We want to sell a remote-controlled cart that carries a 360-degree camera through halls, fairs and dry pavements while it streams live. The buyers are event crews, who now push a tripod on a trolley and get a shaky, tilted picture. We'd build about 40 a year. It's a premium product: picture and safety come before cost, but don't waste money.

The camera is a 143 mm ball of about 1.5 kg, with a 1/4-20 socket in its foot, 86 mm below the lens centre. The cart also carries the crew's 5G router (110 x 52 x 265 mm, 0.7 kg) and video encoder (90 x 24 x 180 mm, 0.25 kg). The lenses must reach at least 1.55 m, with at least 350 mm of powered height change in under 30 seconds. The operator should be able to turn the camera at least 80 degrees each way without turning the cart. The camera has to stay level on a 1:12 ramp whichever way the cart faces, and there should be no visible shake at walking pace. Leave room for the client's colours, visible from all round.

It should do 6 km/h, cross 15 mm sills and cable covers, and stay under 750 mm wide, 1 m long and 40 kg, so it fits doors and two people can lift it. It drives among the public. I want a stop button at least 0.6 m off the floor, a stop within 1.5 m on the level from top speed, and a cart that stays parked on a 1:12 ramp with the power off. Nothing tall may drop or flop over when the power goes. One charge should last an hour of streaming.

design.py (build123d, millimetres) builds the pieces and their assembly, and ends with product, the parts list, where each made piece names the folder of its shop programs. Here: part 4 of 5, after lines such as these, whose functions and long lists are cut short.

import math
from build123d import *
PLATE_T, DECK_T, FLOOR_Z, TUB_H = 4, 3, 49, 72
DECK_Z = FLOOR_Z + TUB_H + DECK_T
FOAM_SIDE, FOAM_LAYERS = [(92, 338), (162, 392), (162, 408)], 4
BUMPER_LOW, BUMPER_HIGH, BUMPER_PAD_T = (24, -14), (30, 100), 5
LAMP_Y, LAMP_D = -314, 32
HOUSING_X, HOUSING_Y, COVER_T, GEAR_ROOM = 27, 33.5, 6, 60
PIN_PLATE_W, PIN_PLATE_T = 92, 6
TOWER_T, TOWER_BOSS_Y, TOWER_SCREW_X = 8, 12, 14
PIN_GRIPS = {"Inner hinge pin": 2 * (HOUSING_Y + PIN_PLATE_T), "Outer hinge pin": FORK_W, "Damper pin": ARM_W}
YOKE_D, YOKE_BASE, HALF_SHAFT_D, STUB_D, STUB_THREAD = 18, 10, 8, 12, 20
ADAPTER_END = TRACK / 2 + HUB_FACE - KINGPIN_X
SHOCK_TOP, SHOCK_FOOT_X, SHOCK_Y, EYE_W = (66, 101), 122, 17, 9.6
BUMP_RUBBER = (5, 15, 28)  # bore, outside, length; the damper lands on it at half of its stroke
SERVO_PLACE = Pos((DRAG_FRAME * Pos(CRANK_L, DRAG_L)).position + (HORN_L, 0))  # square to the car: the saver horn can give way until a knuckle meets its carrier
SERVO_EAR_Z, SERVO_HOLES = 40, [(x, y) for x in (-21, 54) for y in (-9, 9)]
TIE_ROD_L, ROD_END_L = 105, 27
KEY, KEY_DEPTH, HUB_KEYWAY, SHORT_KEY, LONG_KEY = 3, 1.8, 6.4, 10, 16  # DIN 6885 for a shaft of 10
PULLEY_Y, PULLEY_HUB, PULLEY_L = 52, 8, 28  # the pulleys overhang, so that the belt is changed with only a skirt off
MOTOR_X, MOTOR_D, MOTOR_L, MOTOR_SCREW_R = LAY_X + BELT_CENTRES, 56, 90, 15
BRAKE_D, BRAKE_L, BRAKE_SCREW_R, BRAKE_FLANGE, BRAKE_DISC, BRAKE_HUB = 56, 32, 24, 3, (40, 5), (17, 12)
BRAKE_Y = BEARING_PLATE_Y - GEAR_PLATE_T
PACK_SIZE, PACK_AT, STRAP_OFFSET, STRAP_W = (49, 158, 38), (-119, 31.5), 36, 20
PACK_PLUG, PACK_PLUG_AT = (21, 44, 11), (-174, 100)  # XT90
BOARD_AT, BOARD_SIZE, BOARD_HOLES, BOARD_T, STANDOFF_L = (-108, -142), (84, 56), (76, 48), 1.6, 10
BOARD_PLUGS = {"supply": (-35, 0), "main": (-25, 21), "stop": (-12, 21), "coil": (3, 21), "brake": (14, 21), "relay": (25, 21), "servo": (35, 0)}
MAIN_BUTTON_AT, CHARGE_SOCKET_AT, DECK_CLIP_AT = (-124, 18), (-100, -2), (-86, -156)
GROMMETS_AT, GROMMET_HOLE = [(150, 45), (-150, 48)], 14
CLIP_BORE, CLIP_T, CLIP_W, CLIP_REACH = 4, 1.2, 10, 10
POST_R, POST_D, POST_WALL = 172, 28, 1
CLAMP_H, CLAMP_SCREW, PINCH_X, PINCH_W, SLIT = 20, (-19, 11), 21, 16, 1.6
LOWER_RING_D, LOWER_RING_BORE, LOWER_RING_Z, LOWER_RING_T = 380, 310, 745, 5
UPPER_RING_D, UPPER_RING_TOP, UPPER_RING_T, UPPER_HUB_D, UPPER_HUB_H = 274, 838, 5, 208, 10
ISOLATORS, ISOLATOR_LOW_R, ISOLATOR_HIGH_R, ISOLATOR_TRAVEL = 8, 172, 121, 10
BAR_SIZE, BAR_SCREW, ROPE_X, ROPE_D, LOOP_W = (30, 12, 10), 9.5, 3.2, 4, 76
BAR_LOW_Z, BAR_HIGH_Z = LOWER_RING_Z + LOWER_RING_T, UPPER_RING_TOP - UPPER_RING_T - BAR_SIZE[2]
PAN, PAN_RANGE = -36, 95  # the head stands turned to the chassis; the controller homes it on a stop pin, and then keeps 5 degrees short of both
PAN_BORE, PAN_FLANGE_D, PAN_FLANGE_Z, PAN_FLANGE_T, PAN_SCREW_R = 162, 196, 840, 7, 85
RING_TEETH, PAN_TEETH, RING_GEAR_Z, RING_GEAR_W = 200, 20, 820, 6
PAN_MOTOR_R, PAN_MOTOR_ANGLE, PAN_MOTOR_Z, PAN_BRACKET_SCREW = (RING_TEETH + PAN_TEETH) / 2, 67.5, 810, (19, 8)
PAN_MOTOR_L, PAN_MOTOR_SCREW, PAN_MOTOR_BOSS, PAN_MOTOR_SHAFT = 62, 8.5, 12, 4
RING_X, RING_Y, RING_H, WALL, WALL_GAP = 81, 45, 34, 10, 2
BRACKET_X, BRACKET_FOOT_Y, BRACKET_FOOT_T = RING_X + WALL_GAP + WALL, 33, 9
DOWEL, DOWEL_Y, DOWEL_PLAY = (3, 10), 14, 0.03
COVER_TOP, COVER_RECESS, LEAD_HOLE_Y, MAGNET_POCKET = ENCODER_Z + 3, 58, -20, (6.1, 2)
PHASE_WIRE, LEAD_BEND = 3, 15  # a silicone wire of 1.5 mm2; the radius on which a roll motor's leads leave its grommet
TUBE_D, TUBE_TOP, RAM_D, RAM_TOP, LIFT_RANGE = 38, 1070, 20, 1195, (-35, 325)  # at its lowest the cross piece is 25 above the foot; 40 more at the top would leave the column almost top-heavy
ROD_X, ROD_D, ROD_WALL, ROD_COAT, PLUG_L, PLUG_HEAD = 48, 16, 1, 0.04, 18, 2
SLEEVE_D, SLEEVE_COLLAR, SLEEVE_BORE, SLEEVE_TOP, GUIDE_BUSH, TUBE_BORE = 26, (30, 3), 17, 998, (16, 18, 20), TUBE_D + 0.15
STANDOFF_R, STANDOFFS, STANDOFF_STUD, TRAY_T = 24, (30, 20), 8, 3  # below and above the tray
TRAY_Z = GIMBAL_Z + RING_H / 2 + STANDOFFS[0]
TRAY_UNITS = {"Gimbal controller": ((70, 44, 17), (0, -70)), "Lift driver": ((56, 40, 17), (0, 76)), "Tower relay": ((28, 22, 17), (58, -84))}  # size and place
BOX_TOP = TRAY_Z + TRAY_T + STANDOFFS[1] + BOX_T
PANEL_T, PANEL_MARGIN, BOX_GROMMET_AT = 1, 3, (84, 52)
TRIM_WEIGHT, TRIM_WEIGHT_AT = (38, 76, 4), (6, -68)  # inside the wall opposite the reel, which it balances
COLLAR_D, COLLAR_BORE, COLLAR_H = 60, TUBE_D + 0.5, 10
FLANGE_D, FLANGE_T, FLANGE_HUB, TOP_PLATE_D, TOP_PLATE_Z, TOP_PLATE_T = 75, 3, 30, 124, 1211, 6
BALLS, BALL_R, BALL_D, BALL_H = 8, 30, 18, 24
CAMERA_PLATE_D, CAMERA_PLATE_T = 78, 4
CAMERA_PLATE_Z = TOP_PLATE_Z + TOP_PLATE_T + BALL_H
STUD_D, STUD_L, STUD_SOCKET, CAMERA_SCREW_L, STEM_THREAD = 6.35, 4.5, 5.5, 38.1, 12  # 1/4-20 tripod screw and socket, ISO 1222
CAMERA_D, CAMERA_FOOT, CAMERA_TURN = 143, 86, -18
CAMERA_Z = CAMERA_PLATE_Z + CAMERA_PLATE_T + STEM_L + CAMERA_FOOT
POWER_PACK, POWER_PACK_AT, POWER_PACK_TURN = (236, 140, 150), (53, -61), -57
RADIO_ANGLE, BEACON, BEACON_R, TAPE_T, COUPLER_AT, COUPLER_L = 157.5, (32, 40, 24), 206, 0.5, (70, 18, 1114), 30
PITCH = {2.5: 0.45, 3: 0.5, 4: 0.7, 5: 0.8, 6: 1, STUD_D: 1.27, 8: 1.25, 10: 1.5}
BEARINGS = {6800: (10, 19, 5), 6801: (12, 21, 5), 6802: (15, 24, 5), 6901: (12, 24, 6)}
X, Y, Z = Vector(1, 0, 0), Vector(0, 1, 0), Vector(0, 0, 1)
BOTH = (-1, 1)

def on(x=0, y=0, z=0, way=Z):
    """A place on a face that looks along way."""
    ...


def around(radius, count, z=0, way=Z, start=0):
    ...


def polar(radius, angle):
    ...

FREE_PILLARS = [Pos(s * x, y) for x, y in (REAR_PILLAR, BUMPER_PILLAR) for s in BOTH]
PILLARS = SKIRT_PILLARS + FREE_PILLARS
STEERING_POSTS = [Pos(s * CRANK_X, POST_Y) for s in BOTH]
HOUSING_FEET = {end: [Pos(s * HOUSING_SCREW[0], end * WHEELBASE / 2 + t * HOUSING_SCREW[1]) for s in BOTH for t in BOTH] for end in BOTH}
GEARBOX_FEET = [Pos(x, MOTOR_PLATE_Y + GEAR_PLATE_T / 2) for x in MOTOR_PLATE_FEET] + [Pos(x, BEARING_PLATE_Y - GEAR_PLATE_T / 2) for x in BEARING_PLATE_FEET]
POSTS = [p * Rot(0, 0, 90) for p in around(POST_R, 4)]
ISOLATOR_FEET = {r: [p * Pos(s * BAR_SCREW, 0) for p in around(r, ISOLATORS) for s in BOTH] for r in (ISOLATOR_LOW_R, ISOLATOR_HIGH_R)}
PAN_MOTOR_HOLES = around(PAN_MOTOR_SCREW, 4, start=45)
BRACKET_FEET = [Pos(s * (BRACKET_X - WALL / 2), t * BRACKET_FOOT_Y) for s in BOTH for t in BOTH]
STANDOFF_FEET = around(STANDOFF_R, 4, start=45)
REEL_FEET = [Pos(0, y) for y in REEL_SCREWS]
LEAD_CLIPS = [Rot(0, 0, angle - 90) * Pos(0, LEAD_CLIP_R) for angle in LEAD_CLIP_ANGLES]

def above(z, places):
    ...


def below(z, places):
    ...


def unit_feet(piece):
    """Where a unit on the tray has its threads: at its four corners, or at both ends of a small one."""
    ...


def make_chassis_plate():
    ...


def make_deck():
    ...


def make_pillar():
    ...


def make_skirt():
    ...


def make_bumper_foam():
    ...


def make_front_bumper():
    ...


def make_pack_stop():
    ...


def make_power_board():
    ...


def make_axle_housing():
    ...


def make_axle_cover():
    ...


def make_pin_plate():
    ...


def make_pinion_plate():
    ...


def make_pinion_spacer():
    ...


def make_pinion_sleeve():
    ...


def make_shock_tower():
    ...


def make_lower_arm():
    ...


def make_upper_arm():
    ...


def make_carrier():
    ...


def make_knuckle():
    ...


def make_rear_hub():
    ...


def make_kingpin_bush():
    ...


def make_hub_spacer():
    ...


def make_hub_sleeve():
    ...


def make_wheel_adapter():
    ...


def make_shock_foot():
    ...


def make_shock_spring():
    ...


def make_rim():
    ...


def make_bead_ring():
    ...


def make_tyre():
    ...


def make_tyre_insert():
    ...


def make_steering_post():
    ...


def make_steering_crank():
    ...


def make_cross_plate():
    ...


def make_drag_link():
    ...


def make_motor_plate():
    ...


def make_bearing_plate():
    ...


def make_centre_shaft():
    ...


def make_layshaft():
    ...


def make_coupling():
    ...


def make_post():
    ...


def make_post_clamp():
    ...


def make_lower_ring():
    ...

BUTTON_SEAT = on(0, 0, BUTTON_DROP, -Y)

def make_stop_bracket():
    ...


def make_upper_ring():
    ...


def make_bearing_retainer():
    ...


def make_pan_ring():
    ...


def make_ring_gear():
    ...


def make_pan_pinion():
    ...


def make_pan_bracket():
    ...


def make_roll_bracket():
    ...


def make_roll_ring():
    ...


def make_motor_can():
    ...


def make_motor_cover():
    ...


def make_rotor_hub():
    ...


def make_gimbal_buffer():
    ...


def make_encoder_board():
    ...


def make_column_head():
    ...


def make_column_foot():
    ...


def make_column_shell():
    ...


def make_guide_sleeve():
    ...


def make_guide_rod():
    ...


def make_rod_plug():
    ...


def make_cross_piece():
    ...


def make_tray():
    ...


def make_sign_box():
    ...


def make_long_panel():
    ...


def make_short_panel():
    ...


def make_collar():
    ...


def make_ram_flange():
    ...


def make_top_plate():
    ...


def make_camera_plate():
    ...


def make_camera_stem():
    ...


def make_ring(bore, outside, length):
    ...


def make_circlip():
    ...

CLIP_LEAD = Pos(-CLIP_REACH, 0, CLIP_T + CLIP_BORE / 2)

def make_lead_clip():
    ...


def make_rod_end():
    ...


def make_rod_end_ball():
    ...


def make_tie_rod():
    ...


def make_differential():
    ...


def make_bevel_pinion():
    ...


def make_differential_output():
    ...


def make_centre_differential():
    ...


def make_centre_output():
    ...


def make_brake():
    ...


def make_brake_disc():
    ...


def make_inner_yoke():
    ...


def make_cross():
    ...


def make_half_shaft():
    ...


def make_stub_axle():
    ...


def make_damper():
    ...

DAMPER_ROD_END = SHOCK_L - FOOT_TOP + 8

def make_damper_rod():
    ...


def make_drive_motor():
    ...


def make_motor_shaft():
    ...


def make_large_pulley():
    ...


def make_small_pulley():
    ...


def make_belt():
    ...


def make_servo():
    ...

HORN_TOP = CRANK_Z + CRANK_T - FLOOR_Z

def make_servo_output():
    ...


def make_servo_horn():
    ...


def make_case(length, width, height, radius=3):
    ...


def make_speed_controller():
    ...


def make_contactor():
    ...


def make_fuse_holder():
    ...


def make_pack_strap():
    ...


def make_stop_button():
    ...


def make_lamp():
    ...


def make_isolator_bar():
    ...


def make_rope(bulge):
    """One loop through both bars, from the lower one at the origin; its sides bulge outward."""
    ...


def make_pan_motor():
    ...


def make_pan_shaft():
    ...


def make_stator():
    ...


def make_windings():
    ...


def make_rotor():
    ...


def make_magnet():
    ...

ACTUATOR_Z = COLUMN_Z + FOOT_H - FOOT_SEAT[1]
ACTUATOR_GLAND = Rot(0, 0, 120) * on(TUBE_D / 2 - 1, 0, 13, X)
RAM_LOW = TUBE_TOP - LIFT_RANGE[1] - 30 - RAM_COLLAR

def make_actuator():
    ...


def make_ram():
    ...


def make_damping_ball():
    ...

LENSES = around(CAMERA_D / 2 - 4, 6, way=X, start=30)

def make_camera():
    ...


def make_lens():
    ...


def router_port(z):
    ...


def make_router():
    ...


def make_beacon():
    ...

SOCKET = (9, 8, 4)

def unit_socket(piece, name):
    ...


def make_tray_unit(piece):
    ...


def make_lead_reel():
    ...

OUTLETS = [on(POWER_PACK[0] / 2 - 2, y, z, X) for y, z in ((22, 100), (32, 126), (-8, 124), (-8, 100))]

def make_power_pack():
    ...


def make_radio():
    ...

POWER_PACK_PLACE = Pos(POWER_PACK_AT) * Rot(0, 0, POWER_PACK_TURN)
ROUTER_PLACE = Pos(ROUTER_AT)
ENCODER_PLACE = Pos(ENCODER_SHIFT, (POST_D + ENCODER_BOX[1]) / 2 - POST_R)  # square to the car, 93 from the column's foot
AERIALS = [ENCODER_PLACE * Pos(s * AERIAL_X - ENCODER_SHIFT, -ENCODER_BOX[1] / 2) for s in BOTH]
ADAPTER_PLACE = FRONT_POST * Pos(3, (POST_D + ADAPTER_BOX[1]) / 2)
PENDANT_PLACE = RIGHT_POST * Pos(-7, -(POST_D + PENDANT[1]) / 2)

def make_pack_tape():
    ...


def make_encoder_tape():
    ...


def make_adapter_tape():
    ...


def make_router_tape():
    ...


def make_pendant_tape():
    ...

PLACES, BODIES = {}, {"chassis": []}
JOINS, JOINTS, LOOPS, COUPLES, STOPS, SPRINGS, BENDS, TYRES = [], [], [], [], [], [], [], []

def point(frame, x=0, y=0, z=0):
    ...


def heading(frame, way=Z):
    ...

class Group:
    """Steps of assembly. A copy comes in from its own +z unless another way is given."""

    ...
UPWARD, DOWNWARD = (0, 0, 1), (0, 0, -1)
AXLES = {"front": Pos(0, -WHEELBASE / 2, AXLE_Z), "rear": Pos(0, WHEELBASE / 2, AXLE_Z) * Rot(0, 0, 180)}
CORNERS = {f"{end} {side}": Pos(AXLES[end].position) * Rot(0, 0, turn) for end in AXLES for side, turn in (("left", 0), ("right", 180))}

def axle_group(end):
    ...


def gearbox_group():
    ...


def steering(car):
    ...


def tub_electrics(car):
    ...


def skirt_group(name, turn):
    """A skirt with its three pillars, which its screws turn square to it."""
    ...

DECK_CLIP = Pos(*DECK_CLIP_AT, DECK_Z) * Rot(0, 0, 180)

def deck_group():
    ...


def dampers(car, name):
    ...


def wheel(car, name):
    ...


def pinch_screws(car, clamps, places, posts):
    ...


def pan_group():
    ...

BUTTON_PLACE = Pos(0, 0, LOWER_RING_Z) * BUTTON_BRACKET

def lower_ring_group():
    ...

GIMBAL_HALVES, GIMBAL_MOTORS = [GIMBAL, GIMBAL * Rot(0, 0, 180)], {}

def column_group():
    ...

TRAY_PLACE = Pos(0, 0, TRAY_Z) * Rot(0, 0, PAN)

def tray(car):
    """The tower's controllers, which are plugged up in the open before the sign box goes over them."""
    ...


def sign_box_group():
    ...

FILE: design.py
CAMERA_CLIPS = [Rot(0, 0, PAN) * p for p in above(TOP_PLATE_Z + TOP_PLATE_T, LEAD_CLIPS)]


def camera_mount(car):
    column, plate_top = Rot(0, 0, PAN), TOP_PLATE_Z + TOP_PLATE_T
    car.put("Collar", "gimbal pitch", column * Pos(0, 0, BOX_TOP), travel=240)
    car.put("Flat screw M4x20", "gimbal pitch", *[column * p for p in above(BOX_TOP + COLLAR_H, STANDOFF_FEET)], travel=25)
    car.put("Ram flange", "lift", Pos(0, 0, RAM_TOP))
    car.put("Top plate", "lift", column * Pos(0, 0, TOP_PLATE_Z))
    car.put("Flat screw M8x35", "lift", Pos(0, 0, plate_top))
    car.put("Flat screw M6x20", "lift", *[column * p for p in around(ROD_X, 2, plate_top)])
    car.put("Lead clip", "lift", *CAMERA_CLIPS)
    car.put("Button screw M4x8", "lift", *above(2 * CLIP_T, CAMERA_CLIPS))
    balls = [column * p for p in around(BALL_R, BALLS, start=22.5)]
    car.put("Damping ball", "lift", *above(plate_top, balls))
    seat = Group("camera seat")
    seat.put("Camera plate", "lift", column * Pos(0, 0, CAMERA_PLATE_Z))
    seat.put("Camera stem", "lift", Pos(0, 0, CAMERA_PLATE_Z + CAMERA_PLATE_T))
    seat.put("Camera screw", "lift", on(z=CAMERA_PLATE_Z, way=-Z))
    car.add(seat, UPWARD)
    car.put("Flat screw M3x8", "lift", *above(CAMERA_PLATE_Z + CAMERA_PLATE_T, balls))
    camera = Pos(0, 0, CAMERA_Z) * Rot(0, 0, PAN + CAMERA_TURN)
    ball, *lenses = car.unit(("Camera", "lift", camera), *[("Camera lens", "lift", camera * p * Pos(0, 0, 2.5)) for p in LENSES])
    JOINS.extend([lens, ball, "glue"] for lens in lenses)  # as the camera's maker fixes them
    car.put("Lead coupler", "lift", column * Pos(COUPLER_AT), way=heading(column, X))


def taped(car, piece, place, tape, z, post, *parts):
    held, *_ = car.unit((piece, "chassis", place), *parts, way=UPWARD, travel=300)
    band = car.put(tape, "chassis", Pos(0, 0, z), in_place="wound")
    JOINS.extend([band, other, "glue"] for other in (held, post))
    return held


PACK_SOCKETS = [Pos(0, 0, DECK_Z) * POWER_PACK_PLACE * p for p in OUTLETS]
RADIO_PLACE = Rot(0, 0, RADIO_ANGLE) * Pos(LOWER_RING_D / 2 + 10, 0, BAR_LOW_Z)


def build():
    car, under = Group("car"), FLOOR_Z - PLATE_T
    car.put("Chassis plate", "chassis", Pos(0, 0, under))
    car.add(axle_group("front"), UPWARD)
    car.put("Flat screw M4x12", "chassis", *below(under, HOUSING_FEET[-1]))
    gearbox, pinion_screws = gearbox_group()
    car.add(gearbox, None, path=[[0, 20, 0], [0, 0, 90]])
    car.add(axle_group("rear"), None, path=[[0, 20, 0], [0, 0, 90]])
    car.put("Flat screw M4x12", "chassis", *below(under, GEARBOX_FEET + HOUSING_FEET[1]))
    for body, place in pinion_screws.items():
        car.put("Set screw M5x5", body, place)
    steering(car)
    tub_electrics(car)
    for side in (("left", 0), ("right", 180)):
        car.add(*skirt_group(*side), 130)
    car.put("Pillar", "chassis", *above(FLOOR_Z, FREE_PILLARS), travel=80)
    car.put("Flat screw M4x12", "chassis", *below(under, PILLARS))
    for k in range(FOAM_LAYERS):
        car.put("Bumper foam", "chassis", Pos(0, 0, FLOOR_Z + k * TUB_H / FOAM_LAYERS), travel=80)
    for name in CORNERS:
        dampers(car, name)
    deck, low_clamps = deck_group()
    car.add(deck, UPWARD, 120)
    car.put("Flat screw M4x10", "chassis", *above(DECK_Z, PILLARS + STEERING_POSTS + HOUSING_FEET[-1] + HOUSING_FEET[1]))
    car.put("Shoulder screw 6x10", "chassis", *[frame * on(SHOCK_TOP[0], s * TOWER_BOSS_Y, SHOCK_TOP[1], Y * s) for frame in CORNERS.values() for s in BOTH], travel=25)
    car.put("Marker lamp", "chassis", Pos(0, LAMP_Y, DECK_Z), into="Deck-1", join="glue", travel=100)
    car.put("Front bumper", "chassis", AXLES["front"], way=(0, -1, 0), travel=60)
    pads = ((BUMPER_LOW, -HOUSING_Y - PIN_PLATE_T), (BUMPER_HIGH, -TOWER_T / 2))
    car.put("Button screw M4x10", "chassis", *[AXLES["front"] * on(s * x, y - BUMPER_PAD_T, z, -Y) for (x, z), y in pads for s in BOTH], travel=15)
    for name in CORNERS:
        wheel(car, name)

    posts = car.put("Post", "chassis", *above(DECK_Z, POSTS))
    pinch_screws(car, low_clamps, above(DECK_Z, POSTS), posts)
    _, rear_post, right_post, front_post = posts
    pack = taped(car, "Power pack", Pos(0, 0, DECK_Z) * POWER_PACK_PLACE, "Pack tape", DECK_Z + CLAMP_H + 7, front_post)
    car.put("Black plug", "chassis", *PACK_SOCKETS[:2], into=pack)  # sprung contacts hold the plugs, not a press fit
    car.put("Red plug", "chassis", *PACK_SOCKETS[2:], into=pack)
    router = taped(car, "Router", Pos(0, 0, DECK_Z) * ROUTER_PLACE, "Router tape", 255, rear_post)
    JOINS.extend([unit, "Deck-1", "glue"] for unit in (pack, router))  # both stand on hook-and-loop tape, not glue
    on_pack = Pos(0, 0, DECK_Z + POWER_PACK[2])
    taped(car, "Video encoder", on_pack * ENCODER_PLACE, "Encoder tape", 338, front_post, *[("Encoder aerial", "chassis", on_pack * p) for p in AERIALS])
    taped(car, "Power adapter", Pos(0, 0, 475) * ADAPTER_PLACE, "Adapter tape", 484, front_post)
    taped(car, "Lift pendant", Pos(0, 0, 594) * PENDANT_PLACE, "Pendant tape", 680, right_post)
    ring, high_clamps = lower_ring_group()
    car.add(ring, UPWARD)
    pinch_screws(car, high_clamps, above(LOWER_RING_Z - CLAMP_H, POSTS), posts)
    car.put("Radio", "chassis", RADIO_PLACE, travel=100, into="Lower ring-1", join="glue")  # on foam tape
    car.put("Beacon", "chassis", Rot(0, 0, 180) * Pos(BEACON_R, 0, BAR_LOW_Z + BAR_SIZE[2]), way=(-1, 0, 0), into=f"Isolator bar-{ISOLATORS + 1}", join="glue")
    car.add(pan_group(), UPWARD, 110)
    car.put("Flat screw M4x12", "isolator", *above(UPPER_RING_TOP, ISOLATOR_FEET[ISOLATOR_HIGH_R]))
    car.put("Gimbal buffer", "isolator", Pos(0, 0, UPPER_RING_TOP), into="Upper ring-1", join="glue")
    car.add(column_group(), UPWARD, 570)
    car.put("Cap screw M4x16", "pan", *[Rot(0, 0, PAN) * p for p in above(PAN_FLANGE_Z + PAN_FLANGE_T + BRACKET_FOOT_T, BRACKET_FEET)], travel=20)
    tray(car)
    car.add(sign_box_group(), UPWARD, 360)
    camera_mount(car)
    return car.steps


ORDER = build()


def copies(piece, shape):
    return [place * shape for place in PLACES[piece]]


# ---------------------------------------------------------------- what each piece is

ALLOY, HARD_ALLOY, SHEET_ALLOY = "aluminium 6061-T6", "aluminium 7075-T6", "aluminium 5052-H32"
BLACK, BRIGHT, BLACK_PLASTIC = "#1a1a1c anodised aluminium", "aluminium", "black plastic"


def made(material, finish, names, **more):
    return {name: {"folder": name.lower().replace(" ", "_"), "material": material, "finish": finish, **more} for name in names.split(", ")}


def bought(what, material, finish, grams, *threads, **more):
    return {"bought": what, "material": material, "finish": finish, "grams": grams, **({"threads": list(threads)} if threads else {}), **more}


def thread(d, mouth, depth, male=False, pitch=None):
    return {"male": male, "d": d, "pitch": pitch or PITCH[d], "from": point(mouth), "to": point(mouth, z=-depth)}


# Screws that go into tapped metal are locked with medium threadlocker.
SCREW_STANDARDS = {"Cap": "ISO4762", "Button": "ISO7380", "Flat": "ISO10642", "Set": "ISO4026", "Pan": "ISO7045", "Hexagon": "ISO4017"}
DIFFERENTIAL = "bevel gearbox set with differential, 11:37, module 1.5, oil-filled, for a fifth-scale car"
CENTRE_DIFFERENTIAL = "centre differential gearbox with spur gear, 40 teeth, module 1.5, slotted cups, oil-filled, for a fifth-scale car"
BRAKE = "spring-applied brake 1 N m with flange, bore 10 with keyway, 56 x 32, coil 12 to 17 V, 0.7 A"
HALF_SHAFT = "drive shaft with two universal joints, 140 between centres, slotted inner yoke, 12 mm stub axle"
DAMPER = "oil damper for a fifth-scale car, 17 mm body, with spring collar"
DRIVE_MOTOR = "brushless motor 56 x 90, 800 rpm/V, 14.8 V, 60 A, Hall sensors"
SERVO = "hobby servo large, 66 x 30, steel gears, 7.4 V, 5.4 N m"
ROD_END = "steel rod end with M5 socket and 5 mm ball"
TYRE = "road tyre 170 x 76 for a fifth-scale car, with foam insert"
ISOLATOR = "wire rope isolator, 4 mm 7x7 stainless rope, two loops"
GEAR_MOTOR = "planetary gear motor 22 mm, 12 V, 90 rpm, 0.25 N m, encoder"
TORQUE_MOTOR = "frameless torque motor 70 x 18, bore 40, 1.25 N m"
ACTUATOR = "in-line electric linear actuator 12 V, 300 N, 20 mm/s, stroke 400 cut to 360 by an inner sleeve, self-locking, with end switches to match"
CAMERA = "360-degree camera, 143 mm ball, six lenses, 12 V 3 A"
VIDEO_ENCODER = "video stream encoder 12 V, 1 A, with two folding aerials"
SLEWING = "thin section bearing KA070, 177.8 x 190.5 x 6.35, four-point"

PIECES = {
    **made(ALLOY, BLACK, "Chassis plate, Deck, Pillar, Axle housing, Axle cover, Pin plate, Pinion plate, Shock tower, Steering crank, Cross plate, Drag link, Motor plate, Bearing plate"),
    **made(ALLOY, BLACK, "Post, Post clamp, Lower ring, Upper ring, Bearing retainer, Pan ring, Ring gear, Pan bracket, Roll bracket, Roll ring, Motor can, Motor cover"),
    **made(ALLOY, BLACK, "Column head, Cross piece, Collar, Ram flange, Top plate, Camera plate, Camera stem, Shock foot"),
    **made(ALLOY, BRIGHT, "Pinion spacer, Pinion sleeve, Hub spacer, Hub sleeve, Guide sleeve, Guide rod, Rod plug, Tray"),
    **made(HARD_ALLOY, BLACK, "Lower arm, Upper arm, Carrier, Knuckle, Rear hub, Wheel adapter, Coupling"),
    **made(HARD_ALLOY, BRIGHT, "Centre shaft, Rotor hub"),
    **made(SHEET_ALLOY, "black paint", "Skirt, Column shell, Sign box"),
    **made(SHEET_ALLOY, BRIGHT, "Pack stop"),
    **made(SHEET_ALLOY, "yellow paint", "Stop bracket"),
    **made("alloy steel 42CrMo4", "blackened steel", "Layshaft"),
    **made("steel C45", "blackened steel", "Pan pinion, Steering post"),
    **made("mild steel S235", "blackened steel", "Column foot"),
    **made("phosphor bronze", "bronze", "Kingpin bush"),
    **made("spring steel", "black paint", "Shock spring"),
    **made("PA12", BLACK_PLASTIC, "Front bumper"),
    **made("foam", "black foam", "Bumper foam"),
    **made("rubber EPDM", "black rubber", "Gimbal buffer"),
    **made("FR4", "green", "Power board, Encoder board"),
    **made("acrylic", "#c41f35 plastic", "Red panel", folder="long_panel"),
    **made("acrylic", "#e6e6f2 plastic", "White panel", folder="short_panel"),
    **made("acrylic", "#151a78 plastic", "Blue panel", folder="short_panel"),

    "Rim": bought("beadlock rim 120 x 66 with a 24 mm hexagon, for a fifth-scale car", "PA6-GF30", BLACK_PLASTIC, 119),
    "Bead ring": bought("beadlock ring 140 x 100, red, sold with its screws for a fifth-scale rim", "PA6-GF30", "#c4202a plastic", 20),
    "Tyre": bought(TYRE, "rubber", "black rubber", 300),
    "Tyre insert": bought(TYRE, "foam", "grey foam", 30),
    "Differential": bought(DIFFERENTIAL, "steel", "blackened steel", 240),
    "Differential output": bought(DIFFERENTIAL, "steel", "blackened steel", 15),
    "Bevel pinion": bought(DIFFERENTIAL, "steel", "blackened steel", 38),
    "Centre differential": bought(CENTRE_DIFFERENTIAL, "steel", "blackened steel", 270),
    "Centre output": bought(CENTRE_DIFFERENTIAL, "steel", "blackened steel", 22),
    "Brake": bought(BRAKE, "steel", "zinc steel", 357),
    "Brake disc": bought(BRAKE, "steel", "blackened steel", 25),
    "Inner yoke": bought(HALF_SHAFT, "steel", "steel", 22),
    "Joint cross": bought(HALF_SHAFT, "steel", "steel", 4),
    "Half shaft": bought(HALF_SHAFT, "steel", "steel", 68),
    "Stub axle": bought(HALF_SHAFT, "steel", "steel", 112, thread(10, on(ADAPTER_END - 1 + STUB_THREAD, way=X), STUB_THREAD, male=True)),
    "Damper": bought(DAMPER, "aluminium", BLACK, 42),
    "Damper rod": bought(DAMPER, "steel", "chrome", 14, thread(5, on(z=-DAMPER_ROD_END, way=-Z), 9, male=True)),
    "Bump rubber": bought("bump stop for a 5 mm damper rod, 15 x 28, polyurethane 85 Shore A", "rubber", "black rubber", 5),
    "Drive motor": bought(DRIVE_MOTOR, "aluminium", BLACK, 800, *[thread(4, p, 9) for p in around(MOTOR_SCREW_R, 2, start=90)]),
    "Motor shaft": bought(DRIVE_MOTOR, "steel", "steel", 45),
    "Small pulley": bought("timing pulley HTD 5M, 16 teeth, for a 15 mm belt, bore 8", "aluminium", BRIGHT, 24, thread(4, on(8.5, 0, PULLEY_HUB / 2, X), 4.5)),
    "Large pulley": bought("timing pulley HTD 5M, 40 teeth, for a 15 mm belt, bore 10 with keyway", "aluminium", BRIGHT, 170, thread(5, on(14, 0, PULLEY_HUB / 2, X), 9)),
    "Belt": bought("timing belt HTD 5M, 15 wide, endless, 300 long, 60 teeth", "rubber", "black rubber", 18, flexible=True),
    "Servo": bought(SERVO, "plastic", BLACK_PLASTIC, 185),
    "Servo output": bought(SERVO, "steel", "steel", 7, thread(4, on(z=HORN_TOP - 1.5), 9)),
    "Servo horn": bought("servo saver horn, 15-tooth spline, 32 mm arm", "aluminium", BLACK, 12),
    "Rod end": bought(ROD_END, "zinc steel", "zinc steel", 12.2, thread(5, on(-ROD_END_L, way=-X), 11)),
    "Rod end ball": bought(ROD_END, "bearing steel", "chrome", 3.8),
    "Tie rod": {"bought": f"ROD M5x{TIE_ROD_L}"},
    "Speed controller": bought("programmable brushless speed controller 14.8 V, 200 A, waterproof, with fan, anti-spark start, low-voltage cut-off, and limits on current, ramp and speed", "aluminium", BLACK, 260),
    "Contactor": bought("DC contactor 100 A, coil 12 to 24 V, 0.3 A", "plastic", BLACK_PLASTIC, 130),
    "Fuse holder": bought("fuse holder with an 80 A bolt-down fuse, blade fuses of 7.5 A and 5 A, and a negative stud", "plastic", BLACK_PLASTIC, 50),
    "Receiver": bought("radio receiver base, 8 channels and a serial output, 7.4 V, with fail-safe, for a remote aerial unit", "plastic", BLACK_PLASTIC, 18),
    "Traction pack": bought("lithium-polymer pack 14.8 V, 5.2 Ah, 40C, hard case, with balancing protection board, thermistor and XT90 plug", "plastic", "dark grey plastic", 520),
    "Pack strap": bought("hook-and-loop strap 20 wide", "fabric", "black fabric", 6, flexible=True),
    "Pack plug": bought("XT90 plug and socket, keyed, 90 A", "plastic", "yellow plastic", 15),
    "Main button": bought("latching push button 22 mm, stainless, 24 V 5 A", "stainless steel", "stainless steel", 28, thread(22, on(), 16, male=True, pitch=1)),
    "Charge socket": bought("circular connector socket M12, recessed contacts, 5 A, self-closing, IP67", "brass", "nickel", 9, thread(12, on(), 12, male=True, pitch=1)),
    "Stop button": bought("mushroom emergency stop switch for a 16 mm hole, latching, 1 NC, 24 V 5 A", "plastic", "red plastic", 18, thread(16, on(), 14, male=True, pitch=1)),
    "Grommet": bought("rubber grommet for a 14 mm hole, 14 x 10, 3 mm panel", "rubber", "black rubber", 1.2, flexible=True),
    "Box grommet": bought("rubber grommet for a 14 mm hole, 14 x 10, 1.5 mm panel", "rubber", "white rubber", 1, flexible=True),
    "Lead clip": bought("nylon P-clip for a 4 mm lead, hole 4.5", "PA6", BLACK_PLASTIC, 0.7),
    "Marker lamp": bought("self-adhesive LED marker lamp 32 mm, with its own cell", "plastic", "white plastic", 9),
    "Isolator bar": bought(ISOLATOR, "aluminium", BLACK, 8, *[thread(4, p, BAR_SIZE[2]) for p in around(BAR_SCREW, 2, BAR_SIZE[2])]),
    "Inner rope": bought(ISOLATOR, "stainless steel 304", "stainless steel", 16),
    "Outer rope": bought(ISOLATOR, "stainless steel 304", "stainless steel", 18),
    "Bearing KA070 outer ring": bought(SLEWING, "bearing steel", "ground steel", 85),
    "Bearing KA070 inner ring": bought(SLEWING, "bearing steel", "ground steel", 55),
    "Pan motor": bought(GEAR_MOTOR, "steel", BLACK_PLASTIC, 85, *[thread(2.5, p, 4) for p in PAN_MOTOR_HOLES]),
    "Pan shaft": bought(GEAR_MOTOR, "steel", "steel", 3),
    "Stator": bought(TORQUE_MOTOR, "laminated silicon steel", "steel", 160.6),
    "Windings": bought(TORQUE_MOTOR, "copper, potted", "copper", 55),
    "Rotor": bought(TORQUE_MOTOR, "steel", "nickel", 112.5),
    "Encoder magnet": bought("encoder magnet 6 x 2.5, N35H, magnetised across its diameter", "neodymium", "nickel", 0.5),
    "Guide bush": bought("wrapped composite bush 16 x 18 x 20, PTFE-lined", "steel", "bronze", 8),
    "Actuator": bought(ACTUATOR, "aluminium", BRIGHT, 1020, thread(8, on(way=-Z), 20)),
    "Ram": bought(ACTUATOR, "stainless steel", "stainless steel", 280, thread(8, on(z=RAM_TOP - RAM_LOW), 20)),
    **{piece: bought(what, material, finish, grams, *[thread(3, p, 6) for p in below(0, unit_feet(piece))]) for piece, what, material, finish, grams in (
        ("Gimbal controller", "gimbal controller 12 V, four brushless drives of 20 A peak and one DC drive, with inertial sensor, SSI encoder inputs and fuse", "aluminium", BLACK, 70),
        ("Lift driver", "DC motor driver 12 V, 5 A, with current limit", "plastic", BLACK_PLASTIC, 35),
        ("Tower relay", "relay module 30 A, 1 NO, coil 12 to 17 V, 0.1 A", "plastic", BLACK_PLASTIC, 22))},
    "Trim weight": bought("self-adhesive steel balance weight 38 x 76 x 4", "steel", "zinc steel", 90),
    "Lead reel": bought("spring-wound reel for a network lead and a 12 V 5 A lead, 0.5 m draw, 4 N, with fixed tails", "plastic", BLACK_PLASTIC, 110, *[thread(3, p, 6) for p in REEL_FEET]),
    "Damping ball": bought("solid rubber damping ball 18 x 24, 70 Shore A, 40 N/mm, M3 stud and M3 socket", "rubber", "black rubber", 8, thread(3, on(), 6, male=True), thread(3, on(z=BALL_H), 6)),
    "Camera screw": bought("socket cap screw 1/4-20 x 1-1/2, fully threaded", "stainless steel", "stainless steel", 10, thread(STUD_D, on(), CAMERA_SCREW_L, male=True)),
    "Camera": bought(CAMERA, "aluminium", "#26262a paint", 1540, thread(STUD_D, on(z=-CAMERA_FOOT, way=-Z), STUD_SOCKET)),
    "Camera lens": bought(CAMERA, "glass", "#10141c plastic", 1.5),
    "Router": bought("5G router 12 V, 2 A", "plastic", "white plastic", 700),
    "Power pack": bought("portable power pack 150 Wh, outlets 12 V 20 A, with protection board, thermistor and fuse", "plastic", BLACK_PLASTIC, 1500),
    "Black plug": bought("DC plug 12 V, 20 A, two poles", "plastic", BLACK_PLASTIC, 14),
    "Red plug": bought("DC plug 12 V, 5 A, two poles", "plastic", "#8c1c1c plastic", 6),
    "Lead coupler": bought("in-line DC plug and socket with a locking ring, 12 V, 5 A", "plastic", BLACK_PLASTIC, 5),
    "Video encoder": bought(VIDEO_ENCODER, "aluminium", BLACK, 244),
    "Encoder aerial": bought(VIDEO_ENCODER, "brass", "brass", 8),
    "Power adapter": bought("DC converter for the camera, 12 V, 5 A", "plastic", BLACK_PLASTIC, 70),
    "Lift pendant": bought("hand control for the lift, two buttons, 7.4 V", "plastic", BLACK_PLASTIC, 70),
    "Radio": bought("remote aerial unit 2.4 GHz with two aerials, 7.4 V, with sockets for a hand control and a lamp", "plastic", BLACK_PLASTIC, 60),
    "Beacon": bought("LED warning beacon 7.4 V, 0.5 W, on a self-adhesive foot", "plastic", BLACK_PLASTIC, 30),
    **{f"{name} tape": bought("cloth adhesive tape, blue", "fabric", "#4aa3dc fabric", grams, flexible=True) for name, grams in (("Pack", 14), ("Encoder", 6), ("Adapter", 4))},
    **{f"{name} tape": bought("cloth adhesive tape, black", "fabric", "black fabric", grams, flexible=True) for name, grams in (("Router", 7), ("Pendant", 2))},

    **{f"Bearing {size} {which} ring": {"bought": f"BEARING {size}"} for size in BEARINGS for which in ("outer", "inner")},
    **{name: {"bought": f"{SCREW_STANDARDS[name.split()[0]]} {name.split()[2]}", "finish": "stainless steel" if name.startswith("Button") else "blackened steel"} for name in PLACES if " screw M" in name},
    **{name: bought(f"headed hinge pin with a groove for an E-clip, 6 d9, grip {grip + 0.3:g}, hardened", "hardened shaft steel", "ground steel", round(0.22 * grip + 1.2, 1)) for name, grip in PIN_GRIPS.items()},
    "E-clip": {"bought": "DIN6799 5", "finish": "blackened steel", "flexible": True},
    "Spring pin 3x16": bought("slotted spring pin ISO 8752 3 x 16, heavy duty, 6.32 kN", "spring steel", "blackened steel", 0.53),
    "Spring pin 4x16": bought("slotted spring pin ISO 8752 4 x 16, heavy duty, 11.24 kN", "spring steel", "blackened steel", 0.94),
    "Dowel": {"bought": f"ISO2338 {DOWEL[0]}x{DOWEL[1]}"},
    "Spring pin 4x20": bought("slotted spring pin ISO 8752 4 x 20, heavy duty, 11.24 kN", "spring steel", "blackened steel", 1.17),
    **{name: bought(f"parallel key DIN6885 A 3 x 3 x {length}, steel C45", "steel C45", "steel", grams) for name, length, grams in (("Short key", SHORT_KEY, 0.66), ("Long key", LONG_KEY, 1.08))},
    "Bead screw": {"bought": "TAPPING 2.9x9.5", "finish": "blackened steel"},
    "Shoulder screw 5x6": bought("shoulder screw 5 x 6, M4, 12.9", "steel", "blackened steel", 3.4, thread(4, on(z=-2), 6, male=True)),
    "Shoulder screw 6x10": bought("shoulder screw 6 x 10, M5, ISO 7379, 12.9", "steel", "blackened steel", 5.9, thread(5, on(z=-2.4), 7.1, male=True)),
    "Lock nut M5": {"bought": "ISO7040 M5"},
    "Wheel nut": {"bought": "ISO7040 M10", "finish": "blackened steel"},
    "Thin nut M5": {"bought": "ISO4035 M5"},
    "Ball spacer": bought("steel distance sleeve 5.2 x 8 x 3", "steel", "zinc steel", 0.7),
    **{f"Washer M{m}": {"bought": f"ISO7089 M{m}", "finish": "blackened steel"} for m in (4, 10)},
    "Circlip": bought("bore circlip DIN 472 24 x 1.2, groove 25.2 x 1.3", "spring steel", "blackened steel", 1.4, flexible=True),
    **{f"Panel nut M{m}": bought(f"thin panel nut M{m}x1, hexagon {across}, {t} thick, brass", "brass", "nickel", grams, thread(m, on(z=t), t, pitch=1))
       for m, across, t, grams in ((12, 14, 2, 1.2), (16, 19, 2.5, 2.6), (22, 25, 3, 4.5))},
    **{f"Standoff M{m}x{length}": bought(f"brass spacer {length} long, hexagon {across}, tapped M{m} through", "brass", "brass", grams, thread(m, on(z=length), length))
       for m, across, length, grams in ((3, 5.5, STANDOFF_L, 1.7), (4, 7, SERVO_EAR_Z, 12.8))},
    **{f"Stud standoff M4x{length}": bought(f"steel spacer {length} long, hexagon 7, M4 stud and M4 socket", "steel", "zinc steel", round(0.33 * length, 1),
                                            thread(4, on(), STANDOFF_STUD, male=True), thread(4, on(z=length), STANDOFF_STUD + 3)) for length in STANDOFFS},
}


# ---------------------------------------------------------------- leads

def on_body(body, frame=Pos()):
    return lambda *points: [[body, point(frame, *p)] for p in points]


CAR, RINGS = on_body("chassis"), on_body("isolator")
TURNTABLE, HEAD, LIFTED = (on_body(body, Rot(0, 0, PAN)) for body in ("pan", "gimbal pitch", "lift"))


def lead(d, colour, *legs):
    through = [stop for leg in legs for stop in leg]
    spots = [Vector(at) for _, at in through]
    runs = [(b - a).normalized() for a, b in zip(spots, spots[1:])]
    ways = [(a + b).normalized() for a, b in zip([runs[0], *runs], [*runs, runs[-1]])]
    return {"d": d, "finish": f"{colour} rubber", "through": [[*stop, [round(v, 3) for v in way]] for stop, way in zip(through, ways)]}


def phase_wires(*legs):
    """A gimbal motor's three wires. They lie loose round one line, with no sleeve or tie, so that each flexes by itself."""
    line, out, wires = lead(PHASE_WIRE, "black", *legs), Z, ([], [], [])
    for body, at, way in line["through"]:
        out = out.project_to_plane(Plane((0, 0, 0), z_dir=way)).normalized()
        for wire, place in zip(wires, around(PHASE_WIRE / math.sqrt(3), 3)):
            wire.append([body, point(Location(Plane(at, x_dir=out, z_dir=way)) * place), way])
    return [{**line, "through": wire} for wire in wires]


def from_board(plug):
    at = Vector(BOARD_AT) + Vector(BOARD_PLUGS[plug])
    return CAR((at.X, at.Y, FLOOR_Z + STANDOFF_L + BOARD_T), (at.X, at.Y, 82))


def from_plug(k, length):
    return on_body("chassis", PACK_SOCKETS[k])((0, 0, length), (0, 0, length + 14))


def into_router(z):
    return on_body("chassis", Pos(0, 0, DECK_Z) * ROUTER_PLACE * router_port(z))((0, 0, 16), (0, 0, -4))


def into_unit(piece, name):
    return on_body("gimbal pitch", TRAY_PLACE * Pos(*TRAY_UNITS[piece][1], TRAY_T) * unit_socket(piece, name))((0, 0, 8), (0, 0, -SOCKET[2]))


def from_controller(name):
    return into_unit("Gimbal controller", name)[::-1]


def up_left_post(k):
    """One of three leads across the tub, through the deck, and up the left post."""
    z, grommet, post = 110 + 4 * k, Vector(GROMMETS_AT[0]) + Vector(polar(2.4, k * math.tau / 3)), X * POST_R + Vector(polar(POST_D / 2 + 2.3, 2.5 + 0.26 * k))
    return CAR((-20, -88, z), (60, -80, z), (140, -84, z), (170, -55, z - 4), (172, 8, z - 8), (158, 34, z - 10), grommet + Z * 114, grommet + Z * 136, post + (-4, 8, 185),
               *[post + Z * height for height in (230, 280, 400, 520, 610, 660)])


def through_pan_ring(x, y):
    return TURNTABLE((x, y, RING_GEAR_Z - 15), (x, y, PAN_FLANGE_Z + PAN_FLANGE_T))


def from_reel(side):
    return HEAD(*[(BOX_GROMMET_AT[0] + side * 2.2, BOX_GROMMET_AT[1], z) for z in (TRAY_Z - 6, BOX_TOP + 8)])


def through_clip(k):
    """The clip on the top plate takes the reel's pull off the camera."""
    return on_body("lift", CAMERA_CLIPS[k] * CLIP_LEAD)((0, 22, -14), (0, 14, -1), (0, 5, 0), (0, -5, 0), (0, -11, 10), (0, -7, 30))


def into_gimbal_motor(body, cover, mouth):
    """The phase wires and the encoder lead, through the grommet of the cover that lies there; mouth gives the way of each outside it."""
    at = on_body(body, cover * Pos(0, LEAD_HOLE_Y, COVER_TOP))
    return at(*mouth(-1.6), (0, -1.6, -5.5), (0, -4.5, -11)), at(*mouth(3.3), (0, 3.3, -5.5), (0, 8, -7.5), (0, 12.5, -6))


def corner_bend(y):
    """Down the sign box's corner, and round into a roll motor's grommet."""
    return [(0, LEAD_BEND - back, out) for back, out in (polar(LEAD_BEND - y, math.radians(angle)) for angle in (60, 30, 0))]


ROLL_LEADS = [into_gimbal_motor("pan", half * on(BRACKET_X, way=X), corner_bend) for half in GIMBAL_HALVES]
PITCH_LEADS = [into_gimbal_motor("gimbal roll", half * on(0, RING_Y, 0, Y), lambda y: [(0, y, 4)]) for half in GIMBAL_HALVES]
SPARE_COIL = [(-84 + 0.6 * k, 10 + math.cos(k * math.pi / 4) * 65, 465 + math.sin(k * math.pi / 4) * 65) for k in range(25)]
PACK_LEADS = [(colour, PACK_PLUG_AT[0] + 4 * s, s) for colour, s in zip(("black", "red"), BOTH)]

# Supply rails and leads
#   14.8 V traction, 60 A: two packs in parallel, each by its XT90 plug -> 80 A fuse -> contactor -> speed controller -> three phases and the Hall lead of the drive motor.
#      The controller is set to 60 A (0.7 N m, 0.5 g) driving and braking, ramps of 2 m/s2, and 8 km/h falling to 5 at full lock; the car tips at 0.65 g. It arms only with the stick at rest.
#   14.8 V charge, 5 A: charge socket -> the holder's 5 A fuse -> both packs.
#   14.8 V control, 4 A: the holder's 7.5 A fuse -> power board (5 A fuse) -> main button -> stop button -> contactor coil (0.3 A), brake coil (0.7 A), tower relay coil (0.1 A) and converter.
#      Either button, or a blown control fuse, so takes the power from all six drives, and the brake's springs stop the car: 93 N at the tyres, 0.9 m from 8 km/h, parked on 1:4.
#      If only the traction fuse blows, a monitor on the power board cuts the brake coil: a third core of the board's supply lead, with a 10 kilohm resistor at the fuse, brings it the voltage behind that fuse, and it trips below 10 V.
#   7.4 V, 5 A: the power board's converter -> receiver -> steering servo, and -> radio, pendant and beacon. The receiver commands the speed controller and the gimbal controller.
#   12 V, 20 A: power pack -> tower relay -> gimbal controller -> two roll and two pitch motors (8 A a phase, 16 A peak, in three loose silicone wires of 1.5 mm2) with their SSI encoders,
#      pan motor (0.5 A) with its encoder, and lift driver -> actuator (3 A) with its end switches. The inertial sensor is in the controller. The lift runs only while its button is held.
#      The controller keeps the column within 7 degrees toward the encoder and toward the router's post; straight at the other posts, within 9.5.
#   12 V, 5 A each: power pack -> router; -> video encoder; -> adapter -> lead reel -> camera.
#   Ties hold the leads to the floor and the posts, clear of gears and belt; they are left out
CABLES = [
    # traction
    *[lead(5, colour, CAR((x, s * 36, 87), (x, s * 44, 99), (x, s * 59, 94), (x, s * 64, 68), (x, s * 70, 57), (x, s * 78, 54.5))) for colour, x, _ in PACK_LEADS for s in BOTH],
    *[lead(5, colour, CAR((x, 122, 54.5), (x + 3, 132 - 3 * s, 57), (-158, 134 - 5 * s, 62), (-143, 132 - 5 * s, 63))) for colour, x, s in PACK_LEADS],
    *[lead(5, colour, CAR((x, -122, 54.5), (x + 3, -135, 63), (x + 10, -130, 86), (x + 15, -100, 96), (x + 15, 80, 96), (x + 26, 112, 94), (-136, 132 - 5 * s, 84), (-136, 132 - 5 * s, 71))) for colour, x, s in PACK_LEADS],
    lead(5, "red", CAR((-104, 132, 71), (-102, 132, 88), (-88, 134, 102), (-66, 135, 103))),
    lead(5, "red", CAR((-38, 135, 103), (-10, 128, 105), (28, 120, 98), (52, 118, 68), (73, 118, 62))),
    lead(5, "black", CAR((-104, 121, 60), (-98, 104, 58), (-70, 90, 57), (-20, 90, 57), (45, 98, 58), (73, 104, 60))),
    *[lead(4.5, colour, CAR((MOTOR_X + 27, -67, 78 + 7 * k), (162 + 2 * k, -61, 74 + 7 * k), (168 + 5 * k, -20, 60), (166 + 5 * k, 80, 57), (160 + 3 * k, 102 + 9 * k, 60), (143, 108 + 9 * k, 62)))
      for k, colour in enumerate(("blue", "yellow", "orange"))],
    lead(3, "black", CAR((MOTOR_X + 23, -67, 101), (160, -64, 98), (182, -20, 60), (182, 80, 56), (170, 128, 62), (143, 136, 64))),
    lead(4, "white", CAR((-114, 128, 71), (-113, 118, 88), (-104, 60, 95), (-100, 12, 95), (*CHARGE_SOCKET_AT, 106))),
    # control
    lead(4, "black", from_board("supply"), CAR((-148, -118, 104), (-168, -60, 106), (-170, 75, 106), (-148, 112, 104), (-126, 130, 90), (-124, 132, 71))),
    lead(4, "black", from_board("main"), CAR((-134, -104, 96), (-142, -40, 95), (-144, 4, 103), (-135, 18, 106))),
    lead(4, "black", from_board("stop"), CAR((-112, -102, 108)), up_left_post(0), CAR((150, 42, 702), (112, 84, 716)), on_body("chassis", BUTTON_PLACE * BUTTON_SEAT)((0, 0, -44), (0, 0, -28))),
    lead(3, "black", from_board("coil"), CAR((-102, -104, 96), (-72, -60, 98), (-66, 70, 98), (-74, 106, 78), (-66, 121, 66))),
    lead(3, "black", from_board("brake"), CAR((-88, -106, 100), (-30, -80, 101), (24, -72, 101), (44, -66, 100), (48, BRAKE_Y - BRAKE_L, 100))),
    lead(3, "black", from_board("servo"), CAR((-62, -138, 90), (-52, -128, 80), (-50, -126, 65))),
    lead(3, "black", CAR((-17, -128, 58), (20, -132, 56)), on_body("chassis", SERVO_PLACE)((-38, 0, 57), (-16.5, 0, 58))),
    lead(2.5, "black", CAR((-32, -105, 58), (-32, -70, 56), (-32, 0, 56), (-32, 58, 56), (-12, 80, 52), (20, 116, 53), (50, 132, 58), (73, 134, 60))),
    lead(3, "black", from_board("relay"), CAR((-76, -108, 102)), up_left_post(-1), CAR((143, -13, 694), (88, -75, 622), (40, -76, 668), (33, -72, 750)), through_pan_ring(56, -42),
         HEAD((66, -52, 885), (62, -52, 935), (58, -55, 962)), into_unit("Tower relay", "coil")),
    lead(3, "black", CAR((-32, -114, 65), (-32, -112, 92), (-30, -100, 110)), up_left_post(1), CAR((138, -17, 688), (83, -77, 627), (34, -78, 671), (27, -73, 750)), through_pan_ring(51, -45),
         HEAD((60, -57, 885), (50, -90, 922), (32, -118, 948), (13, -113, 967)), into_unit("Gimbal controller", "command")),
    # gimbal and lift; the loops under the rings hang slack for the pan
    lead(6, "black", from_plug(0, 42), CAR((200, -222, 250), (190, -217, 320), (140, -178, 368), (85, -184, 352), (45, -200, 375), (18, -190, 450), (17, -187, 640), (24, -165, 690), (14, -140, 698), (8, -122, 660), (8, -100, 630), (8, -76, 665), (8, -72, 745)),
         through_pan_ring(46, -48), HEAD((56, -64, 885), (66, -98, 925), (68, -118, 950), (65, -114, 967)), into_unit("Tower relay", "in")),
    lead(4, "black", into_unit("Tower relay", "out")[::-1], HEAD((47, -112, 971), (30, -112, 971)), into_unit("Gimbal controller", "supply")),  # a flat twin lead
    *[wire for k, s in ((1, 1), (2, -1)) for wire in
      phase_wires(from_controller(f"roll {k}"), HEAD((s * 60, -65, 975), (s * 96, -54, 971), (s * 128, -34, 958)), TURNTABLE((s * 145, -14, 936), (s * 152, -4, 920), (s * 154, -1, 907)), ROLL_LEADS[k - 1][0])],
    *[lead(3, "grey", from_controller(f"roll encoder {k}"), HEAD((s * 66, -54, 974), (s * 97, -42, 972), (s * 128, -22, 963)), TURNTABLE((s * 143, -4, 938), (s * 147, 0, 920), (s * 149, 0, 906)), ROLL_LEADS[k - 1][1])
      for k, s in ((1, 1), (2, -1))],
    *phase_wires(from_controller("pitch 1"), HEAD((28, -20, 970), (28, 20, 970), (34, 45, 970), (38, 70, 970), (34, 100, 970), (21, 116, 960), (9, 116, 946), (2, 106, 936)), PITCH_LEADS[0][0]),
    lead(3, "grey", from_controller("pitch encoder 1"), HEAD((-26, -20, 974), (-26, 20, 976), (-34, 50, 976), (-36, 96, 972), (-26, 121, 936), (-12, 119, 925), (-3, 109, 923)), PITCH_LEADS[0][1]),
    *phase_wires(from_controller("pitch 2"), HEAD((-2, -113, 964), (-1, -119, 953), (0, -117, 942), (0, -108, 934)), PITCH_LEADS[1][0]),
    lead(3, "grey", from_controller("pitch encoder 2"), HEAD((-19, -114, 960), (-16, -123, 937), (-9, -119, 927), (-2, -107, 924)), PITCH_LEADS[1][1]),
    lead(3.5, "black", from_controller("pan"), HEAD((-32, -111, 962), (-46, -102, 936), (-52, -78, 905), (-54, -60, 880)), through_pan_ring(-46, -48)[::-1],
         RINGS((-80, 0, 740), (-76, 36, 660), (-40, 80, 625), (10, 108, 660), (40, 103, 720), (42, 102, PAN_MOTOR_Z - PAN_MOTOR_L))),
    lead(4, "black", from_controller("lift"), HEAD((-62, -74, 962), (-70, -50, 960), (-70, 0, 968), (-66, 64, 970), (-50, 85, 970)), into_unit("Lift driver", "supply")),
    lead(4, "black", on_body("gimbal pitch", Rot(0, 0, PAN) * Pos(0, 0, ACTUATOR_Z) * ACTUATOR_GLAND)((0, 0, 7), (3, 0, 12)),  # up a corner of the column, beside the cross piece
         HEAD(*[(-16.5, 28.6, z) for z in (392, 405, 440, 520, 670, 750, 785, 802)], (-25, 14, 820), (-35, 7, 828), (-41, 14, 838), (-38, 26, 860), (-37, 27, 932), (-44, 48, 954), (-46, 62, 968)), into_unit("Lift driver", "actuator")),
    # camera and stream
    lead(4, "#3d7fc4", into_router(92)[::-1], CAR((-112, 130, 250), (-122, 88, 330), (-104, 82, 410), *SPARE_COIL, (-50, 76, 600), (10, 70, 700), (58, 32, 765)), through_pan_ring(50, 46),
         HEAD((55, 57, 885), (56, 72, 914), (63, 77, 927), (73, 77, 929))),
    lead(4, "#3d7fc4", from_reel(1), HEAD((94, 42, 1030)), LIFTED((88, 32, 1110), (70, 42, 1180)), through_clip(0), LIFTED((16, 34, 1270), (5, 17, 1284))),
    lead(3.5, "black", CAR((22, -150, 550), (30, -158, 575), (62, -198, 600), (72, -200, 625), (50, -165, 640), (62, -115, 610), (80, -66, 650), (84, -40, 750)), through_pan_ring(58, 38),
         HEAD((62, 49, 885), (58, 64, 914), (63, 71, 927), (73, 71, 929))),
    lead(3.5, "black", from_reel(-1), HEAD((79, 36, 1036)), LIFTED((*COUPLER_AT[:2], COUPLER_AT[2] - 20), COUPLER_AT)),
    lead(4, "white", LIFTED((*COUPLER_AT[:2], COUPLER_AT[2] + COUPLER_L), (69, 8, 1162), (62, -30, 1180)), through_clip(1), LIFTED((4, -38, 1273), (-4, -17, 1284))),
    lead(4, "black", from_plug(1, 42), CAR((174, -192, 280), (158, -188, 320), (125, -165, 333), (84, -148, 314), (59, -146, 310))),
    lead(3.5, "black", from_plug(2, 30), CAR((122, -212, 280), (78, -200, 340), (56, -194, 430), (64, -200, 466), (52, -186, 496), (35, -167, 500))),
    lead(3.5, "black", from_plug(3, 30), CAR((108, -218, 190), (50, -214, 140), (-25, -205, 130), (-68, -186, 128)), on_body("chassis", DECK_CLIP * CLIP_LEAD)((0, 8, 0), (0, -8, 0)),
         CAR((-76, -60, 128), (-80, 24, 131), (-92, 72, 152)), into_router(42)),
    lead(4, "black", CAR((-31, -146, 425), (-45, -142, 417), (-52, -122, 330), (-58, -98, 200), (-72, -70, 137), (-87, 6, 135), (-98, 68, 168)), into_router(65)),
    # radio, pendant and beacon
    lead(4, "black", CAR((-223.6, 92.6, 758), (-250, 96, 755), (-280, 72, 725), (-286, 66, 660), (-264, 55, 597), (-232, 30, 581), (-220, 8, 612), (-211, -4, 630))),
    lead(2.5, "grey", CAR((-211, -4, 618), (-228, 2, 590), (-253, 17, 517), (-254, 17, 460), (-238, 6, 470), (-222, -4, 529), (-203, -10, 580), (-202, -10, 594))),
    lead(2.5, "black", CAR((-196, 62.7, 760), (-203, 46, 762), (-206, 32, 770), (-206, 20, 772))),
    lead(3, "black", CAR((-146, 60.5, 760), (-132, 54, 752), (-136, 36, 715), (-153, 15, 670), (-155, 14, 630), (-155, 14, 590), (-155, 14, 400), (-155, 14, 230), (-155, 16, 190), (-152, 38, 156),
                         (*GROMMETS_AT[1], 136), (*GROMMETS_AT[1], 114), (-138, 48, 104), (-86, 40, 104), (-80, -60, 105), (-54, -100, 92), (-48, -112, 65))),
]


if __name__ == "__main__":
    assembly = Compound(children=[
        *copies("Chassis plate", make_chassis_plate()),  # Chassis plate
        *copies("Deck", make_deck()),  # Deck
        *copies("Pillar", make_pillar()),  # Pillar
        *copies("Skirt", make_skirt()),  # Skirt
        *copies("Bumper foam", make_bumper_foam()),  # Bumper foam
        *copies("Front bumper", make_front_bumper()),  # Front bumper
        *copies("Pack stop", make_pack_stop()),  # Pack stop
        *copies("Power board", make_power_board()),  # Power board
        *copies("Axle housing", make_axle_housing()),  # Axle housing
        *copies("Axle cover", make_axle_cover()),  # Axle cover
        *copies("Pin plate", make_pin_plate()),  # Pin plate
        *copies("Pinion plate", make_pinion_plate()),  # Pinion plate
        *copies("Pinion spacer", make_pinion_spacer()),  # Pinion spacer
        *copies("Pinion sleeve", make_pinion_sleeve()),  # Pinion sleeve
        *copies("Shock tower", make_shock_tower()),  # Shock tower
        *copies("Lower arm", make_lower_arm()),  # Lower arm
        *copies("Upper arm", make_upper_arm()),  # Upper arm
        *copies("Carrier", make_carrier()),  # Carrier
        *copies("Knuckle", make_knuckle()),  # Knuckle
        *copies("Rear hub", make_rear_hub()),  # Rear hub
        *copies("Kingpin bush", make_kingpin_bush()),  # Kingpin bush
        *copies("Hub spacer", make_hub_spacer()),  # Hub spacer
        *copies("Hub sleeve", make_hub_sleeve()),  # Hub sleeve
        *copies("Wheel adapter", make_wheel_adapter()),  # Wheel adapter
        *copies("Shock foot", make_shock_foot()),  # Shock foot
        *copies("Shock spring", make_shock_spring()),  # Shock spring
        *copies("Rim", make_rim()),  # Rim
        *copies("Bead ring", make_bead_ring()),  # Bead ring
        *copies("Steering post", make_steering_post()),  # Steering post
        *copies("Steering crank", make_steering_crank()),  # Steering crank
        *copies("Cross plate", make_cross_plate()),  # Cross plate
        *copies("Drag link", make_drag_link()),  # Drag link
        *copies("Motor plate", make_motor_plate()),  # Motor plate
        *copies("Bearing plate", make_bearing_plate()),  # Bearing plate
        *copies("Centre shaft", make_centre_shaft()),  # Centre shaft
        *copies("Layshaft", make_layshaft()),  # Layshaft
        *copies("Coupling", make_coupling()),  # Coupling
        *copies("Post", make_post()),  # Post
        *copies("Post clamp", make_post_clamp()),  # Post clamp
        *copies("Lower ring", make_lower_ring()),  # Lower ring
        *copies("Stop bracket", make_stop_bracket()),  # Stop bracket
        *copies("Upper ring", make_upper_ring()),  # Upper ring
        *copies("Bearing retainer", make_bearing_retainer()),  # Bearing retainer
        *copies("Pan ring", make_pan_ring()),  # Pan ring
        *copies("Ring gear", make_ring_gear()),  # Ring gear
        *copies("Pan pinion", make_pan_pinion()),  # Pan pinion
        *copies("Pan bracket", make_pan_bracket()),  # Pan bracket
        *copies("Roll bracket", make_roll_bracket()),  # Roll bracket
        *copies("Roll ring", make_roll_ring()),  # Roll ring
        *copies("Motor can", make_motor_can()),  # Motor can
        *copies("Motor cover", make_motor_cover()),  # Motor cover
        *copies("Rotor hub", make_rotor_hub()),  # Rotor hub
        *copies("Gimbal buffer", make_gimbal_buffer()),  # Gimbal buffer
        *copies("Encoder board", make_encoder_board()),  # Encoder board
        *copies("Column head", make_column_head()),  # Column head
        *copies("Column foot", make_column_foot()),  # Column foot
        *copies("Column shell", make_column_shell()),  # Column shell
        *copies("Guide sleeve", make_guide_sleeve()),  # Guide sleeve
        *copies("Guide rod", make_guide_rod()),  # Guide rod
        *copies("Rod plug", make_rod_plug()),  # Rod plug
        *copies("Cross piece", make_cross_piece()),  # Cross piece
        *copies("Tray", make_tray()),  # Tray
        *copies("Sign box", make_sign_box()),  # Sign box
        *copies("Collar", make_collar()),  # Collar
        *copies("Ram flange", make_ram_flange()),  # Ram flange
        *copies("Top plate", make_top_plate()),  # Top plate
        *copies("Camera plate", make_camera_plate()),  # Camera plate
        *copies("Camera stem", make_camera_stem()),  # Camera stem
        *copies("Red panel", make_long_panel()),  # Red panel
        *copies("White panel", make_short_panel()),  # White panel
        *copies("Blue panel", make_short_panel()),  # Blue panel
        *copies("Tyre", make_tyre()),  # Tyre
        *copies("Tyre insert", make_tyre_insert()),  # Tyre insert
        *copies("Differential", make_differential()),  # Differential
        *copies("Differential output", make_differential_output()),  # Differential output
        *copies("Bevel pinion", make_bevel_pinion()),  # Bevel pinion
        *copies("Centre differential", make_centre_differential()),  # Centre differential
        *copies("Centre output", make_centre_output()),  # Centre output
        *copies("Brake", make_brake()),  # Brake
        *copies("Brake disc", make_brake_disc()),  # Brake disc
        *copies("Inner yoke", make_inner_yoke()),  # Inner yoke
        *copies("Half shaft", make_half_shaft()),  # Half shaft
        *copies("Stub axle", make_stub_axle()),  # Stub axle
        *copies("Damper", make_damper()),  # Damper
        *copies("Damper rod", make_damper_rod()),  # Damper rod
        *copies("Bump rubber", make_ring(*BUMP_RUBBER)),  # Bump rubber
        *copies("Drive motor", make_drive_motor()),  # Drive motor
        *copies("Motor shaft", make_motor_shaft()),  # Motor shaft
        *copies("Small pulley", make_small_pulley()),  # Small pulley
        *copies("Large pulley", make_large_pulley()),  # Large pulley
        *copies("Belt", make_belt()),  # Belt
        *copies("Servo", make_servo()),  # Servo
        *copies("Servo output", make_servo_output()),  # Servo output
        *copies("Servo horn", make_servo_horn()),  # Servo horn
        *copies("Rod end", make_rod_end()),  # Rod end
        *copies("Rod end ball", make_rod_end_ball()),  # Rod end ball
        *copies("Tie rod", make_tie_rod()),  # Tie rod
        *copies("Speed controller", make_speed_controller()),  # Speed controller
        *copies("Contactor", make_contactor()),  # Contactor
        *copies("Fuse holder", make_fuse_holder()),  # Fuse holder
        *copies("Pack strap", make_pack_strap()),  # Pack strap
        *copies("Stop button", make_stop_button()),  # Stop button
        *copies("Isolator bar", make_isolator_bar()),  # Isolator bar
        *copies("Pan motor", make_pan_motor()),  # Pan motor
        *copies("Pan shaft", make_pan_shaft()),  # Pan shaft
        *copies("Stator", make_stator()),  # Stator
        *copies("Windings", make_windings()),  # Windings
        *copies("Rotor", make_rotor()),  # Rotor
        *copies("Actuator", make_actuator()),  # Actuator
        *copies("Ram", make_ram()),  # Ram
        *copies("Damping ball", make_damping_ball()),  # Damping ball
        *copies("Camera", make_camera()),  # Camera
        *copies("Router", make_router()),  # Router
        *copies("Power pack", make_power_pack()),  # Power pack
        *copies("Radio", make_radio()),  # Radio
        *copies("Beacon", make_beacon()),  # Beacon
        *copies("Pack tape", make_pack_tape()),  # Pack tape
        *copies("Router tape", make_router_tape()),  # Router tape
        *copies("Encoder tape", make_encoder_tape()),  # Encoder tape
        *copies("Adapter tape", make_adapter_tape()),  # Adapter tape
        *copies("Pendant tape", make_pendant_tape()),  # Pendant tape
        *copies("Circlip", make_circlip()),  # Circlip
        *copies("Joint cross", make_cross()),  # Joint cross
        *copies("Camera lens", make_lens()),  # Camera lens
        *copies("Marker lamp", make_lamp()),  # Marker lamp
        *copies("Encoder magnet", make_magnet()),  # Encoder magnet
        *copies("Inner rope", make_rope(4)),  # Inner rope
        *copies("Outer rope", make_rope(28)),  # Outer rope
        *copies("Guide bush", make_ring(GUIDE_BUSH[0] + 0.06, *GUIDE_BUSH[1:])),  # Guide bush
        *copies("Traction pack", make_case(*PACK_SIZE)),  # Traction pack
        *copies("Pack plug", make_case(*PACK_PLUG)),  # Pack plug
        *copies("Receiver", make_case(46, 30, 16)),  # Receiver
        *copies("Gimbal controller", make_tray_unit("Gimbal controller")),  # Gimbal controller
        *copies("Lift driver", make_tray_unit("Lift driver")),  # Lift driver
        *copies("Tower relay", make_tray_unit("Tower relay")),  # Tower relay
        *copies("Lead reel", make_lead_reel()),  # Lead reel
        *copies("Trim weight", make_case(*TRIM_WEIGHT)),  # Trim weight
        *copies("Lead clip", make_lead_clip()),  # Lead clip
